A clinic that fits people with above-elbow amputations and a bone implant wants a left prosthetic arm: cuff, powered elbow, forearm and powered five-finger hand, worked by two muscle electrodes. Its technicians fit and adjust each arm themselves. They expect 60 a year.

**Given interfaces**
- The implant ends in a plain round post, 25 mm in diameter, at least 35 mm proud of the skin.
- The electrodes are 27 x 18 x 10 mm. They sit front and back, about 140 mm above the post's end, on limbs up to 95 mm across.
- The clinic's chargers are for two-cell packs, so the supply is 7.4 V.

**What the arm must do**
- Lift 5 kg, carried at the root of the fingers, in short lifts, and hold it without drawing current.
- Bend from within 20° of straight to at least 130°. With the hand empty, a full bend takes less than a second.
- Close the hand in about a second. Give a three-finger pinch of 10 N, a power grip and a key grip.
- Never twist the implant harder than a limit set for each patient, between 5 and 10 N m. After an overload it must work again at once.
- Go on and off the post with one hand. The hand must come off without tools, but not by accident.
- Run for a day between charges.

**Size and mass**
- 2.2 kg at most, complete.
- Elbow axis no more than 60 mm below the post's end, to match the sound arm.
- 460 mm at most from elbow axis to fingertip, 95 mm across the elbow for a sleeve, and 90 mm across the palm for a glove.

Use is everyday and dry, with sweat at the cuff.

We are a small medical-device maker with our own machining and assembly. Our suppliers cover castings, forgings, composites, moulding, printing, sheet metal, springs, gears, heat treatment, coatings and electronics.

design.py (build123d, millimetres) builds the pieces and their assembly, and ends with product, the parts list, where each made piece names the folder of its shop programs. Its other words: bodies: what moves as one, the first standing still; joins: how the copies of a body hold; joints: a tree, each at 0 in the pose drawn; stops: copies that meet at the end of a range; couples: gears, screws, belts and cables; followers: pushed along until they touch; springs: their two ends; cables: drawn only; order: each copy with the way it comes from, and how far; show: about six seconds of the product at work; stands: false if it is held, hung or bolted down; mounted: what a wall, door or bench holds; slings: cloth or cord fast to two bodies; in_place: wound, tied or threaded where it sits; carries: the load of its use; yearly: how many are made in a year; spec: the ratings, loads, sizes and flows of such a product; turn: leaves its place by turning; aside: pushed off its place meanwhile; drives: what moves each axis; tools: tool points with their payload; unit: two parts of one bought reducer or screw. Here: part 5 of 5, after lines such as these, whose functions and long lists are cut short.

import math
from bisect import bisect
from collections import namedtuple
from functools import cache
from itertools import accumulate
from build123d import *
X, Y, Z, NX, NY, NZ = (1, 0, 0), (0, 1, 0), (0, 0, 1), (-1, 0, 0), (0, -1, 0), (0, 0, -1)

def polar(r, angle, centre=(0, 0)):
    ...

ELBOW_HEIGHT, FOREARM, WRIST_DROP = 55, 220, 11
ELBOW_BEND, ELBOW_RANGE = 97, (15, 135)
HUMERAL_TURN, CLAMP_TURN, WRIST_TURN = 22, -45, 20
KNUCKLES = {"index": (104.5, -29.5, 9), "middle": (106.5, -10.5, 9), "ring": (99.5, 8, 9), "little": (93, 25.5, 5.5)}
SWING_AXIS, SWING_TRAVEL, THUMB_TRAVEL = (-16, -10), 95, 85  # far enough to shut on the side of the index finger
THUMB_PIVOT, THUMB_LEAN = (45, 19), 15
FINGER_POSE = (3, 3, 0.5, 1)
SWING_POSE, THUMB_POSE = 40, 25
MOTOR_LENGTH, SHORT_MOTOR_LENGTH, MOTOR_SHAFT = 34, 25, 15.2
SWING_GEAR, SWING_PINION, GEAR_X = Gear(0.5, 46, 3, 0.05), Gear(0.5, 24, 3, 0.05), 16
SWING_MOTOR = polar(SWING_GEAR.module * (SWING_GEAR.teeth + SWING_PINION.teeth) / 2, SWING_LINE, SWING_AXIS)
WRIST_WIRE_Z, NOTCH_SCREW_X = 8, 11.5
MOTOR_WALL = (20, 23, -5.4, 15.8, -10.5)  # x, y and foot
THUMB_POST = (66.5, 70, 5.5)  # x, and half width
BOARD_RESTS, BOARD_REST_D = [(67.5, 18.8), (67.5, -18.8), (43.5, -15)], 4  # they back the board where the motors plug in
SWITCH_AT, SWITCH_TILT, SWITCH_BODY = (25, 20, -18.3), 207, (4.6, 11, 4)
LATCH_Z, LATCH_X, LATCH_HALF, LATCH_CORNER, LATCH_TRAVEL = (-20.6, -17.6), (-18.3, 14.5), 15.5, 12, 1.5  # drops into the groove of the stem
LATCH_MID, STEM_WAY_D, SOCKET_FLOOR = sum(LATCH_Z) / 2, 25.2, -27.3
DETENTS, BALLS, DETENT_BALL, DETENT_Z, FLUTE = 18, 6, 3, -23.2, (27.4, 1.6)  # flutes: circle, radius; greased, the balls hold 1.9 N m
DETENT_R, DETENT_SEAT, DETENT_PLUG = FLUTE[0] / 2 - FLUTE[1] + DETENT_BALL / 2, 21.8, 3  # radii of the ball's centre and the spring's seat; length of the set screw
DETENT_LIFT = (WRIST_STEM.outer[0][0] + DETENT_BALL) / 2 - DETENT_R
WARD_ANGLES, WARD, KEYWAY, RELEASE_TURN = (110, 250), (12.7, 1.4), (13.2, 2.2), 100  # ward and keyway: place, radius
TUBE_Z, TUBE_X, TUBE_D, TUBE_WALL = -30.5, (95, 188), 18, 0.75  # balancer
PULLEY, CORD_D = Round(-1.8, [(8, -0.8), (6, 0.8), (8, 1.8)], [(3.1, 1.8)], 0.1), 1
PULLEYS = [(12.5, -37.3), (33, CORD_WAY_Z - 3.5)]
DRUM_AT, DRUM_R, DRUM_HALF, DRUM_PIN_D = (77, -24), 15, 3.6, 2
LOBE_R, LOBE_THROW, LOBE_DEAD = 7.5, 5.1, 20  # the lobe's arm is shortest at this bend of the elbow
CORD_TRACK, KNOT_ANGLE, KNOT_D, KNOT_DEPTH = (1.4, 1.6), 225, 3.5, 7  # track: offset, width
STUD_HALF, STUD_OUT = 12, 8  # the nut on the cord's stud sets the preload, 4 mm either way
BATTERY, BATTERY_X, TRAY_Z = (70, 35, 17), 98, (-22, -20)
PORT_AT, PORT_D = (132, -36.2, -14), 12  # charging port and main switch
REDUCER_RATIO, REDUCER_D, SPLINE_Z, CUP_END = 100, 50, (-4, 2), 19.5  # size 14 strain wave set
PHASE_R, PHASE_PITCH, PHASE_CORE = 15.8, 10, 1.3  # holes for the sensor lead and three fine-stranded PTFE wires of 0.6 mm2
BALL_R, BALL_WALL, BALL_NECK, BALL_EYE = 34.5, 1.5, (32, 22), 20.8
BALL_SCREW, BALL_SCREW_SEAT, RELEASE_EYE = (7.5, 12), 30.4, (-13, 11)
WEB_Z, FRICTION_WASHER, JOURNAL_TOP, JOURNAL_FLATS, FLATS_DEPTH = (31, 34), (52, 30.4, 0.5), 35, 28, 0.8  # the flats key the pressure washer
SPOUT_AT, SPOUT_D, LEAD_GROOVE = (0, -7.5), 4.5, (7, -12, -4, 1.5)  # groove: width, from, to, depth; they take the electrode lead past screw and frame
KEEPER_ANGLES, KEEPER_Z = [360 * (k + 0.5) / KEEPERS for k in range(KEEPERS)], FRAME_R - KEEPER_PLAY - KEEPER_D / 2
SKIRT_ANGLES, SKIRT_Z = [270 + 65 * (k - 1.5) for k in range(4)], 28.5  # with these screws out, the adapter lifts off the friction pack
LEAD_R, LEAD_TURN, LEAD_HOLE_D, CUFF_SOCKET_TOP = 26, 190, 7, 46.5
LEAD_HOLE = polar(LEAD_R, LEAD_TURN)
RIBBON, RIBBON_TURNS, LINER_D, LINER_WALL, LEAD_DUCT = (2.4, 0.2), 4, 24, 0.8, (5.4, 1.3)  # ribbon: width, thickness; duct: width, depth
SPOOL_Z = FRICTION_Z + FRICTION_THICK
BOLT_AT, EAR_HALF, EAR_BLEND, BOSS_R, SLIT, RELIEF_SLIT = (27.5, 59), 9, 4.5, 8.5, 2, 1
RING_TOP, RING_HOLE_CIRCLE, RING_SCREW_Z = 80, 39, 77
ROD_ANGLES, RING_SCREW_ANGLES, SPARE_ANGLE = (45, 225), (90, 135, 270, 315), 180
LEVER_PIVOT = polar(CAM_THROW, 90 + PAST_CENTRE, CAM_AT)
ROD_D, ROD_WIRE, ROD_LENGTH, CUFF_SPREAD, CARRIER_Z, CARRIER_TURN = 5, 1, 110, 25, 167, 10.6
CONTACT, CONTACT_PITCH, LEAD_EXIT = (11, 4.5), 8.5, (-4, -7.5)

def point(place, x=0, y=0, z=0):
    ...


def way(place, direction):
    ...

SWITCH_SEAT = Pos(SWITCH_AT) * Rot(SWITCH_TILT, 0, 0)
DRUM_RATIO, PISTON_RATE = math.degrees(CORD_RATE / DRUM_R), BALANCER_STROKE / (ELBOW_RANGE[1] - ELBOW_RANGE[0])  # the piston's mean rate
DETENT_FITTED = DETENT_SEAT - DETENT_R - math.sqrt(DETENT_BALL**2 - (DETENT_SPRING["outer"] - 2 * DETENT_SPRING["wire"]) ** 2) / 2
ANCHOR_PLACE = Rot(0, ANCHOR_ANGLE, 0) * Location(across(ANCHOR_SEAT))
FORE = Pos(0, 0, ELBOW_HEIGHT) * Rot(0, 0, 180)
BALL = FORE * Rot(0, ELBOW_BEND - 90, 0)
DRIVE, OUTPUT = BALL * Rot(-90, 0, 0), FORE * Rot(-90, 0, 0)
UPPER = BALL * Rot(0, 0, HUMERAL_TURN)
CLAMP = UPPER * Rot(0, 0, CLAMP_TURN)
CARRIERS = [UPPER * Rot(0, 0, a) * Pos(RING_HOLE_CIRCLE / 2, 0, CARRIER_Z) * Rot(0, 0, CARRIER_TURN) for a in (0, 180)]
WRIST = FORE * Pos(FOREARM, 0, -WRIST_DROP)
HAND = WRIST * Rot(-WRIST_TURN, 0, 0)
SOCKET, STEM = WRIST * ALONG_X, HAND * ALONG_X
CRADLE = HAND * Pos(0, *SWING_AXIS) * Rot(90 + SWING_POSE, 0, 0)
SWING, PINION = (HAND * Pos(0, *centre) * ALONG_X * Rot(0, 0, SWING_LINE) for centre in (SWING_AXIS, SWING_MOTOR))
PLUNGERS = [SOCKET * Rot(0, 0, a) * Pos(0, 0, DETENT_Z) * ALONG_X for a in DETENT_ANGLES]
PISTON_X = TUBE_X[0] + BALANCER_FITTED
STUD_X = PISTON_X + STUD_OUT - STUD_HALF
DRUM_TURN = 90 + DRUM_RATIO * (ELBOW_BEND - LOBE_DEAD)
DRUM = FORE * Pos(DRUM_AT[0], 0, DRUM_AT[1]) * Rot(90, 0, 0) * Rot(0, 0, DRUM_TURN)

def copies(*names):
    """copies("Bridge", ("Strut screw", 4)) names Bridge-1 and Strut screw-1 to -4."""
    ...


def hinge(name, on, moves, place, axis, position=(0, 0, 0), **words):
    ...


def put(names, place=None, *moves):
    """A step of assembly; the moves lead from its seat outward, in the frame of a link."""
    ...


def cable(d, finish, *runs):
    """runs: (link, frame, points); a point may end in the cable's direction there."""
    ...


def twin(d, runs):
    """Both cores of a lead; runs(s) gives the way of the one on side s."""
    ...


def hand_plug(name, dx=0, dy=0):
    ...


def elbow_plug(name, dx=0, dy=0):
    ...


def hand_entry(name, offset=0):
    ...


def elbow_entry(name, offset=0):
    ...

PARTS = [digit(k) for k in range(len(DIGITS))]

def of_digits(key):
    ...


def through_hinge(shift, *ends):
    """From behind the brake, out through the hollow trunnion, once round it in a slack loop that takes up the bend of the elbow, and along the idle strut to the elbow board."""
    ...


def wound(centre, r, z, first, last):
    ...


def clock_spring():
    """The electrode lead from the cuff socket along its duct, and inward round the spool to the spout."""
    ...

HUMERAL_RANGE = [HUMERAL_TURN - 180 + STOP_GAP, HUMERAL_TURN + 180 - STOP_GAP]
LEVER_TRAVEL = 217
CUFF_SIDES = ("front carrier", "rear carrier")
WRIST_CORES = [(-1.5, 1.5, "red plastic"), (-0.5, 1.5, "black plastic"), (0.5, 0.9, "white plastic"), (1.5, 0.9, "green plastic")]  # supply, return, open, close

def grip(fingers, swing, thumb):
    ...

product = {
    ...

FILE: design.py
    "joints": [
        hinge("clamp lever", "upper arm", "lever", CLAMP, NZ, (*LEVER_PIVOT, BOLT_AT[1]), range=[0, LEVER_TRAVEL], holds_by=["Cam washer-1", "Clamp lever-1"]),  # the pin is PTFE-coated, and the cam runs in MoS2 paste
        hinge("upper arm rotation", "upper arm", "elbow", BALL, Z, (0, 0, sum(WEB_Z) / 2), range=HUMERAL_RANGE, holds_by=["Friction washer-2", "Elbow ring-1"]),
        *(hinge(f"{name} spread", "upper arm", name, UPPER * Rot(0, 0, 180 * k), Y, (RING_HOLE_CIRCLE / 2, 0, RING_TOP), range=[0, CUFF_SPREAD], flexes=f"Cuff rod-{k + 1}") for k, name in enumerate(CUFF_SIDES)),
        hinge("elbow", "elbow", "forearm", FORE, NY, range=[a - ELBOW_BEND for a in ELBOW_RANGE]),
        hinge("elbow rotor", "elbow", "elbow rotor", FORE, NY),
        hinge("balancer", "forearm", "balancer", FORE, X, (PISTON_X, 0, TUBE_Z), type="slide", range=[PISTON_RATE * (a - ELBOW_BEND) for a in ELBOW_RANGE]),
        hinge("balancer cam", "forearm", "balancer cam", DRUM, Z),
        hinge("wrist rotation", "forearm", "wrist race", WRIST, X, holds_by=["Detent ball-1", "Wrist stem-1"]),
        hinge("wrist latch", "forearm", "latch", SOCKET, X, (LATCH_X[0], 0, LATCH_MID), type="slide", range=[0, LATCH_TRAVEL]),
        hinge("hand release", "wrist race", "hand", WRIST, X, type="slide", range=[0, 30], comes_out=True, after={"wrist rotation": WRIST_TURN + RELEASE_TURN, "wrist latch": LATCH_TRAVEL}, holds_by=["Wrist latch-1", "Wrist stem-1"]),
        *(hinge(f"detent {k + 1}", "forearm", f"detent {k + 1}", place, NZ, (0, 0, DETENT_R), type="slide", range=[-DETENT_LIFT, 0]) for k, place in enumerate(PLUNGERS)),
        hinge("thumb swing", "hand", "thumb cradle", CRADLE, X, (THUMB_PIVOT[0], 0, 0), range=[-SWING_POSE, SWING_TRAVEL - SWING_POSE]),
        hinge("swing pinion", "hand", "swing pinion", PINION, Z, (0, 0, GEAR_X)),
        *of_digits("joints"),
    ],

    "stops": [{"joint": "clamp lever", "at": 0, "between": ["Clamp lever-1", "Clamp housing-1"]}, {"joint": "clamp lever", "at": LEVER_TRAVEL, "between": ["Clamp lever-1", "Cam washer-1"]},
              *({"joint": "upper arm rotation", "at": a, "between": ["Friction plate-1", "Stop pin-1"]} for a in HUMERAL_RANGE),
              *({"joint": "elbow", "at": a - ELBOW_BEND, "between": ["Drive strut-1", "Output cap-1"]} for a in ELBOW_RANGE),
              *({"joint": "wrist latch", "at": a, "between": ["Wrist latch-1", "Wrist ring-1"]} for a in (0, LATCH_TRAVEL)), *of_digits("stops")],
    "slings": [["Strap-1", *CUFF_SIDES]],
    "couples": [
        {"follows": "elbow rotor", "drive": "elbow", "ratio": -REDUCER_RATIO, "between": ["Wave generator-1", "Flexspline-1"], "unit": True},
        {"follows": "balancer cam", "drive": "elbow", "ratio": DRUM_RATIO, "cable": True},
        {"follows": "balancer", "drive": "balancer cam", "ratio": PISTON_RATE / DRUM_RATIO, "cable": True},
        {"follows": "swing pinion", "drive": "thumb swing", "ratio": -SWING_GEAR.teeth / SWING_PINION.teeth, "between": ["Swing pinion-1", "Swing gear-1"]},
        *of_digits("couples"),
    ],
    "followers": [{"joint": f"detent {k}", "between": [f"Detent ball-{k}", "Wrist stem-1"], "toward": 1} for k in range(1, BALLS + 1)],
    "drives": [
        {"joint": "elbow", "by": ["Elbow stator-1", "Elbow rotor-1"], "rated": 7, "peak": 21, "speed": 260, "brake": True},  # 0.1 and 0.3 N m x 100 x 70%
        {"joint": "thumb swing", "by": ["Swing motor-1", "Swing motor shaft-1"], "rated": 0.22, "peak": 0.35, "speed": 120},  # 0.75 and 1.2 mN m x 256 x 46 / 24 x 60%
        *of_digits("drives"),
    ],
    "tools": [{"on": "Hand chassis-1", "at": point(HAND, 90, 0, -20), "payload_kg": 5}],
    "springs": [
        {"copy": "Balancer spring-1", "from": ["forearm", point(FORE, TUBE_X[0], 0, TUBE_Z)], "to": ["balancer", point(FORE, PISTON_X, 0, TUBE_Z)]},
        *({"copy": f"Detent spring-{k + 1}", "from": ["forearm", point(place, z=DETENT_SEAT)], "to": [f"detent {k + 1}", point(place, z=DETENT_SEAT - DETENT_FITTED)]} for k, place in enumerate(PLUNGERS)),
        {"copy": "Latch spring-1", "from": ["forearm", point(SOCKET, DETENT_SEAT, 0, LATCH_MID)], "to": ["latch", point(SOCKET, LATCH_X[1], 0, LATCH_MID)]},
        *of_digits("springs"),
    ],
    # Rails: 7.4 V, 23 A peak from the battery, through the elbow board's 25 A fuse and main switch transistor (worked by the button in the charging port, which so cuts all drives);
    #        7.4 V, held to 4.2 A by the hand board, through a 5 A fuse, the coaxial wrist plug and the hand switch; 3.3 V, 0.1 A from a regulator on each board;
    #        5 V for the electrodes alone, from a regulator behind a 50 mA fuse. An outside two-cell charger reaches the pack through a 3 A fuse and reads its thermistor; a buzzer warns of a low pack.
    # Elbow motor (6 A rated; a shunt and comparator cut the bridge at 18 A, and the winding's thermistor lowers the limit) and brake (0.3 A, fused at 0.5): three-phase bridge and
    #        brake transistor of the elbow board, by three phase wires and the brake lead. All leads pass the hollow trunnion as crimped ends, and go into their terminals and plug shells after it.
    # Electrodes (by the cuff plug, dividers and filters), the motor's Hall sensors and thermistor, and the angle sensor: inputs of the elbow board, each by a flat lead and a socket of its own.
    #        The signals to open and close go on through the wrist plug.
    # Five digit motors and the swing motor (1.3 A each at most): three dual H-bridges with current sensing on the hand board, a twin lead each. When all grip at once, their limit falls
    #        until the sum is 4.2 A; they are then tightened in turn, and the worms hold. The swing sensor: an input of the hand board, by a flat lead.
    "cables": [
        cable(2.4, "#b9bfd0 plastic", (CUFF_SIDES[0], CARRIERS[0], (*LEAD_EXIT, 8), (*LEAD_EXIT, 3)), ("upper arm", UPPER, (20, -7, 165), (25, 2, 165), (22, 12, 164)), ("upper arm", CLAMP, (-7, 21, 154), (-23, 12, 137), (-38, 1, 122), (-46, -8, 113))),
        cable(2.4, "#4a7df0 plastic", (CUFF_SIDES[1], CARRIERS[1], (*LEAD_EXIT, 8), (*LEAD_EXIT, 3)), ("upper arm", CLAMP, (-22, -6, 161), (-37, -7, 152), (-43, -8, 137), (-46, -8, 113))),
        cable(5.5, "black rubber", ("upper arm", CLAMP, (-46, -8, 113), (-54, -8, 104), (-58, -8, 88))),
        cable(6, "#b4b6c4 plastic", ("upper arm", CLAMP, (-58, -8, 88), (-54, -8, 74), (-44, -7, 66), (-31, -5, 59), (*LEAD_HOLE, CUFF_SOCKET_TOP + 3.5, NZ))),
        cable(RIBBON[1], "#c8781e plastic", *clock_spring(),
              ("elbow", BALL, (*SPOUT_AT, SPOOL_Z), (*SPOUT_AT, 30), (0.3, -8.5, 27.8), (1, -12, 26), (1, -16, 26), (1, -20, 25.3), (1, -23, 21), (1.2, -24, 17.6), (3.2, -26.3, 16.4)),
              *through_hinge(2.6, (90, -25, 2), (104, -26, 5), (140, -25.6, 4.6), (148, -25, 3.9), *elbow_entry("electrodes"))),
        cable(0.6, "grey plastic", ("elbow", BALL * Rot(0, -2 * PHASE_PITCH, 0), (0, -14.5, PHASE_R), (0, -24.6, PHASE_R)), *through_hinge(-2.45, (89, -23, 3), (104, -24.5, 6), (130, -25.2, 5), (138, -24.9, 3.9), *elbow_entry("motor sensors"))),
        *(cable(PHASE_CORE, finish, ("elbow", BALL * Rot(0, k * PHASE_PITCH, 0), *((0, y, PHASE_R) for y in (-14.5, -18, -24.2))), *through_hinge(1.4 * k, (84 + 1.4 * k, -3.5 * k - 8, -5), (87, -3.5 * k, 1), elbow_plug("motor", -6, -3.5 * k), elbow_plug("motor", 0, -3.5 * k)))
          for k, finish in ((-1, "brown plastic"), (0, "black plastic"), (1, "grey plastic"))),
        *twin(0.5, lambda s: [("elbow", BALL, (4.5 + 0.3 * s, -22, 13.2), (4.5 + 0.3 * s, -24.2, 14.6)), *through_hinge(-3.3 + 0.25 * s, (90, 0.3 * s - 17, 5), elbow_plug("brake", 0.6 * s))]),
        cable(0.6, "grey plastic", ("forearm", FORE, (15.5, -34.8, 0), (16.8, -35, -2), (16.8, -36, -12.5), (22, -36.4, -14), (44, -36.6, -12), (55, -35, -9.5), (60, -28.5, -7), (68, -27, -8), (110, -25, 3), (128.5, -25, 3.7), *elbow_entry("angle"))),
        cable(1.4, "black cord", ("elbow", BALL, (14, -23.5, 0), (20, -23, 0.5), (24.5, -19.5, 6), (26, -14, 10.5), (30, *RELEASE_EYE)), ("forearm", FORE, (40, -20, 13), (50, -30, 19), (58, -33.5, 16.5), (66, -36, 11.5), (76, -41, -2), (84, -42, -14), (88, -41.5, -32))),  # hand release of the brake; its end hangs free
        cable(CORD_D, "black cord", ("elbow", BALL * ANCHOR_PLACE, (0, 0, 0.5), (0, 0, 2.9), (0, -0.9, 3.7), (0, -2.4, 3.5), (0, -4, 2.6, (0, -1, -0.1))), ("forearm", FORE * Rot(0, 72, 0), (BALL_R + 1.3, 0, 0, NZ)),
              ("forearm", FORE, *((x, 0, z) for x, z in (*(polar(3.5, a, PULLEYS[0]) for a in (160, 215, 270)), *(polar(3.5, a, PULLEYS[1]) for a in (120, 80))))),
              ("balancer cam", DRUM, *wound((0, 0), DRUM_R, -CORD_TRACK[0], 260 - DRUM_TURN, KNOT_ANGLE))),
        cable(CORD_D, "black cord", ("balancer", FORE, (STUD_X - STUD_HALF, 0, TUBE_Z)), ("balancer cam", DRUM, *wound((LOBE_THROW, 0), LOBE_R, CORD_TRACK[0], 274 - DRUM_TURN, KNOT_ANGLE - 360))),
        *twin(2.2, lambda s: [("forearm", FORE, *((x, 2.5 * s, z) for x, z in ((BATTERY_X + BATTERY[0], -7), (176, -7), (181, -1.5), (178, 4.5))), elbow_plug("battery", 13, 2.5 * s), elbow_plug("battery", 0, 2.5 * s))]),
        *twin(0.5, lambda s: [("forearm", FORE, *((x, 9 + 0.3 * s, z) for x, z in ((BATTERY_X + BATTERY[0], -7), (175, -6), (177, 0))), (175.5, 17.5 + 0.3 * s, 3.8), *elbow_entry("thermistor", 0.6 * s))]),
        # The leads to the port and the wrist have loops, so that the shell slides 90 mm forward and bares the board and the battery.
        *(cable(1.2, finish, ("forearm", FORE, *((x, y, z + 1.3 * k) for x, y, z in ((PORT_AT[0], PORT_AT[1] + 8, PORT_AT[2]), (127, -24, -14), (98, -24, -14), (92, -24, -9), (98, -24, -4), (112, -26.5, -3))),
                              (119 - 1.3 * k, -27.5, 5), (126 - 1.3 * k, -20, 10), (146 - 2 * k, -12, 13), elbow_plug("port", -2 * k))) for k, finish in ((-1.5, "red plastic"), (-0.5, "black plastic"), (0.5, "yellow plastic"), (1.5, "white plastic"))),
        *(cable(d, finish, ("forearm", FORE, *elbow_entry("wrist", 2 * k)[::-1], (161 - 2 * k, -9, 7), *((x, y + 1.6 * k, z) for x, y, z in ((154, -4.5, 12), (122, -5, 13), (116, 1, 13), (122, 7, 13), (172, 7, 10), (178, 8, 4), (178, 7, -6), (179, 3, -11))),
                            (FOREARM - 37, 1.6 * k, -WRIST_DROP))) for k, d, finish in WRIST_CORES),
        *(cable(d, finish, ("hand", HAND, (-3, 1.6 * k, 3.5), *((x, *polar(1.3, 90 * k - 90, (0, z))) for x, z in ((3, 5), (7, WRIST_WIRE_Z), (14, WRIST_WIRE_Z), (18, 12))), *hand_entry("wrist", 2 * k)))
          for k, d, finish in WRIST_CORES),
        *twin(1.5, lambda s: [("hand", HAND * SWITCH_SEAT, (-s, 0, -SWITCH_BODY[2])), ("hand", HAND, (28 - s, 19, -8), (34 - s, 24.6, 3), (36 - s, 24.6, 11), *hand_entry("switch", s))]),
        *twin(0.5, lambda s: [("hand", HAND, (MOTOR_WALL[1] + MOTOR_LENGTH, SWING_MOTOR[0] - s, SWING_MOTOR[1]),
                               *((x - 0.4 * s, y, z) for x, y, z in ((60, -1, -2), (57, -7, 5), (52, -13, 10.5), (44, -20, 10.7), (41.5, -22.3, 12.5), (41, -21, 15.5))), hand_plug("swing", -0.6 * s))]),
        cable(0.6, "grey plastic", ("hand", HAND, (THUMB_POST[1] + 2, SWING_AXIS[0], SWING_AXIS[1] + 5), (72, -20, 0), (70, -25, 3.5), (62, -31.5, 4.5), (58, -29, 11), (56, -23, 15.5), hand_plug("angle"))),
        *of_digits("cables"),
    ],
    "order": [
        put("Elbow frame-1"),
        {"group": "output", "steps": [
            put("Output cap-1"), put(copies("Main bearing outer", "Main bearing inner"), DRIVE, (0, 0, -25)), put("Bearing snap ring-1", DRIVE, (0, 0, -15)),
            {"group": "hub", "steps": [put("Output hub-1"), put("Hub dowel-1", DRIVE, (0, 0, -20)), put(["Rotor bearing outer-2", "Rotor bearing inner-2"], DRIVE, (0, 0, -20))]},
            put("@hub", DRIVE, (0, 0, -30)), put("Hub spacer-1", DRIVE, (0, 0, 10))]},
        # The shaft is pressed up to its shoulder on the bench, with a tube through the cup's bore behind the wave generator.
        {"group": "reducer", "steps": [put(copies("Circular spline", "Flexspline", "Wave generator")), put("Rotor shaft-1", DRIVE, (0, 0, -40))]},
        put("@output", DRIVE, (0, 0, 20)), put("@reducer", DRIVE, (0, 0, -35)), put("Drive strut-1", FORE, (0, 15, 0)), put(copies(("Hub screw", 6)), FORE, (0, 25, 0)),
        {"group": "motor", "steps": [put("Motor housing-1"), put(copies("Rotor bearing outer", "Rotor bearing inner"), DRIVE, (0, 0, 20)), put(copies("Elbow stator", "Elbow rotor"), DRIVE, (0, 0, 20))]},  # the rotor is bonded to its shaft first
        put("@motor", DRIVE, (0, 0, -30)), put(copies("Brake body", "Brake hub"), DRIVE, (0, 0, -15)), put(copies(("Brake screw", 3)), DRIVE, (0, 0, -15)),
        put("Brake cap-1", DRIVE, (0, 0, -15)), put(copies(("Case screw", 8)), DRIVE, (0, 0, -45)),
        {"group": "ball front", "steps": [put("Front ball cover-1"), put("Cord bar-1", BALL * ANCHOR_PLACE, (0, 0, 10)), put(copies(("Cord bar screw", 2)), BALL * ANCHOR_PLACE, (0, 0, 10))]},
        put("@ball front", BALL, (40, 0, 0)), put("Rear ball cover-1", BALL, (-40, 0, 0)), put("Ball cover screw-1", BALL, (15, 0, 0)), put("Ball cover screw-2", BALL, (-15, 0, 0)),
        *(put(names, BALL, (0, 0, 25)) for names in ("Turntable-1", copies(("Turntable screw", 4), ("Friction dowel", 2)), "Friction washer-1", "Journal bush-1", "Elbow ring-1", "Stop pin-1", "Friction washer-2",
                                                     "Pressure washer-1", "Friction spring-1", "Friction plate-1", "Friction screw-1", "Lead spool-1")),
        *(put(f"Keeper pin-{k + 1}", UPPER, (*polar(10, a), 0)) for k, a in enumerate(KEEPER_ANGLES)),
        {"group": "inner frame", "steps": [
            put("Bridge-1"), put("Pulley arm-1", FORE, (-10, 0, 0)), put(copies(("Arm screw", 2)), FORE, (-15, 0, 0)), put(copies(("Cord pulley", 2)), FORE, (0, 0, -15)), put(copies(("Pulley pin", 2)), FORE, (0, 12, 0)),
            {"group": "tray", "steps": [put("Battery tray-1"), put("Balancer cam-1", FORE, (0, 0, 40)), put("Cam pin-1", FORE, (0, 30, 0))]},
            *(put(names, FORE, (150, 0, 0)) for names in ("@tray", copies(("Tray screw", 2)))),
            *(put(name, FORE, (150, 0, 0)) for name in copies("Balancer tube", "Balancer spring", "Balancer piston", "Cord stud", "Balancer nut")),
            *(put(names, FORE, (0, 0, 30)) for names in ("Battery-1", "Battery cushion-1", "Elbow board-1", copies(("Elbow board screw", 4))))]},
        put("@inner frame", FORE, (0, 0, -50)), put(copies(("Strut screw", 2)), FORE, (0, 15, 0)),
        {"group": "idle side", "steps": [put("Idle strut-1"), put(copies("Idle bearing outer", "Idle bearing inner"), FORE, (0, -10, 0))]},
        put("@idle side", FORE, (0, -15, 0)), put(["Strut screw-3", "Strut screw-4", "Angle magnet-1", "Angle sensor-1", "Trunnion cable bush-1"], FORE, (0, -15, 0)),
        put("Forearm shell-1", FORE, (200, 0, 0)), put(copies(("Shell screw", 2)), FORE, (0, 0, -20)), put("Underside pad-1", FORE, (0, 0, -40)), put("Hollow cover-1", FORE, (0, 0, 3), (25, 0, 55)),
        put("Hinge cap-1", FORE, (0, 15, 0)), put(["Hinge cap-2", "Charging port-1"], FORE, (0, -15, 0)),
        {"group": "wrist socket", "steps": [
            put("Wrist ring-1"), put("Coaxial plug-1", WRIST, (45, 0, 0)), put("Plug lock ring-1", WRIST, (-15, 0, 0)), put("Wrist latch-1", WRIST, (25, 0, 0)),
            *(put(name, SOCKET, (15, 0, 0)) for name in copies("Latch spring", "Latch screw")),
            *(put(f"Detent {name}-{k + 1}", place, (0, 0, 15)) for k, place in enumerate(PLUNGERS) for name in ("ball", "spring", "screw")),
            {"group": "coupling", "steps": [put("Coupling insert-1"), *(put([f"Main bearing outer-{k}", f"Main bearing inner-{k}"], WRIST, (-20, 0, 0)) for k in (3, 2))]}, put("@coupling", WRIST, (25, 0, 0))]},
        put("@wrist socket", WRIST, (45, 0, 0)), put("Release button-1", SOCKET, (-18, 0, 0)),
        {"group": "hand", "steps": [
            put("Hand chassis-1"), put(copies("Swing motor", "Swing motor shaft"), HAND, (7.5, 0, 0), (0, -10, 0), (0, 0, -25)), put("Swing pinion-1", HAND, (-15, 0, 0)),
            put(["Swing bearing outer-2", "Swing bearing inner-2"], HAND, (-8, 0, 0)),
            {"group": "thumb", "steps": [
                *PARTS[4]["steps"],
                {"group": "cradle", "steps": [put("Thumb cradle-1"), *(put(name, CRADLE, (-15, 0, 0)) for name in copies("Swing gear", "Clutch spring", "Swing shaft")), put("Swing pin-1", CRADLE, (10, 0, 0)),
                                              put("Thumb dowel-1", CRADLE, (0, 0, 10))]},
                put("@cradle", CRADLE, (0, 0, -25)), put("Thumb screw-1", CRADLE, (0, 0, -15)), put("Thumb guard-1", CRADLE, (0, -10, 0)), put(copies(("Guard screw", 2)), CRADLE, (0, -10, 0))]},
            put("@thumb", CRADLE, (-5, 0, 0), (0, -20, 30)),
            {"group": "wrist plate", "steps": [put("Wrist plate-1"), put(copies("Swing bearing outer", "Swing bearing inner"), HAND, (8, 0, 0)), put(copies("Wrist cable bush", ("Plate dowel", 2)), HAND, (10, 0, 0))]},
            *(put(names, HAND, (-40, 0, 0)) for names in ("@wrist plate", "Wrist stem-1", copies(("Wrist screw", 3)), "Coaxial socket-1")),
            *(put(name, HAND, (3, 0, 0), (0, 0, -15)) for name in copies("Swing magnet", "Swing sensor")), put("Gear hood-1", HAND, (0, -13, -15)), put("Hood screw-1", HAND, (12, 0, 0)),
            *(step for name, part in zip(KNUCKLES, PARTS) for step in ({"group": name, "steps": part["steps"]}, put(f"@{name}", HAND, (40, 0, 0)))),
            put(copies(("Digit screw", 4)), HAND, (0, 0, -12)),
            *(put(names, HAND, (0, 0, 45)) for names in (copies(("Board rest", len(BOARD_RESTS))), "Hand board-1", copies(("Hand board screw", 3)), "Back cover-1", copies(("Back cover screw", 2), "Short cover screw"))),
            {"group": "palm", "steps": [put("Palm cover-1"), put("Hand switch-1", HAND * SWITCH_SEAT, (0, 0, -15))]},
            put("@palm", HAND, (0, 0, -20)), put("Short cover screw-2", HAND, (0, 0, -12))]},
        {**put("@hand", WRIST, (30, 0, 0)), "turn": {"at": point(WRIST), "axis": way(WRIST, X), "angle": WRIST_TURN + RELEASE_TURN},
         "aside": {name: way(SOCKET, (LATCH_TRAVEL, 0, 0)) for name in copies("Wrist latch", "Release button")}},
        {"group": "clamp", "steps": [
            put("Clamp housing-1"), *(put(names, CLAMP, (0, 0, -35)) for names in (copies(("Anchor dowel", 2)), "Adapter-1", copies(("Anchor screw", 4)), "Cuff socket-1", "Lead liner-1")),
            put("Clamp sleeve-1", CLAMP, (0, 0, 35)),
            {"group": "lever", "steps": [put("Clamp lever-1"), put("Barrel pin-1", CLAMP, (0, 0, 20))]},
            put("Cam washer-1", CLAMP, (0, 10, 0)), put("@lever", CLAMP, (0, 30, 0)), put("Adjusting screw-1", CLAMP, (0, -40, 0)),
            put("Lock screw-1", CLAMP, (12, 0, 0)), put("Top ring-1", CLAMP, (0, 0, 15)), put(copies(("Cuff rod", 2)), CLAMP, (0, 0, 15)),
            *(put(f"{name}-{k + 1}", CLAMP, (*polar(15, a), 0)) for name, angles in (("Ring set screw", RING_SCREW_ANGLES), ("Rod set screw", ROD_ANGLES)) for k, a in enumerate(angles))]},
        put("@clamp", CLAMP, (0, 0, 45)), *(put(f"Skirt screw-{k + 1}", CLAMP, (*polar(8, a), 0)) for k, a in enumerate(SKIRT_ANGLES)), put("Cuff plug-1", CLAMP, (0, 0, 8), (-15, 0, 0)),
        *(step for k, place in enumerate(CARRIERS) for step in (
            {"group": f"carrier {k + 1}", "steps": [put(f"Electrode carrier-{k + 1}"), put([f"Electrode-{k + 1}", *(f"Electrode contact-{3 * k + n}" for n in (1, 2, 3))], place, (-15, 0, 0)),
                                                    put(f"Carrier insert-{k + 1}", place, (8, 0, 0))]},
            put(f"@carrier {k + 1}", place, (0, 0, 50)), put(f"Rod set screw-{k + 3}", place, (8, 0, 0)))),
        *({"put": [name], "in_place": "threaded"} for name in copies("Strap", "Strap tab")),
    ],
    "show": [
        {"move": {"elbow": 20, "wrist rotation": -60, **grip(FINGER_POSE, 85, 5)}, "seconds": 1.1},
        {"move": grip((35, 35, 68, 68), 85, 51), "seconds": 0.9},
        {"move": {"elbow": 36, "upper arm rotation": 22}, "seconds": 1},
        {"move": grip(FINGER_POSE, 15, 20), "seconds": 0.9},
        {"move": grip((45, 50, 55, 60), 15, 78), "seconds": 0.9},
        {"move": {"elbow": 12, "upper arm rotation": 0, "wrist rotation": 0}, "seconds": 0.9},
        {"move": grip(FINGER_POSE, SWING_POSE, THUMB_POSE), "seconds": 0.8},
        {"move": {"elbow": 0}, "seconds": 0.5},
    ],
    "carries": [{"on": ["Hand chassis-1"], "newtons": 50}],
    "stands": False,
    "mounted": ["Clamp sleeve-1"],  # clamped on the abutment of the implant
    "spec": {"grams": 1850, "volts": 7.4},
}
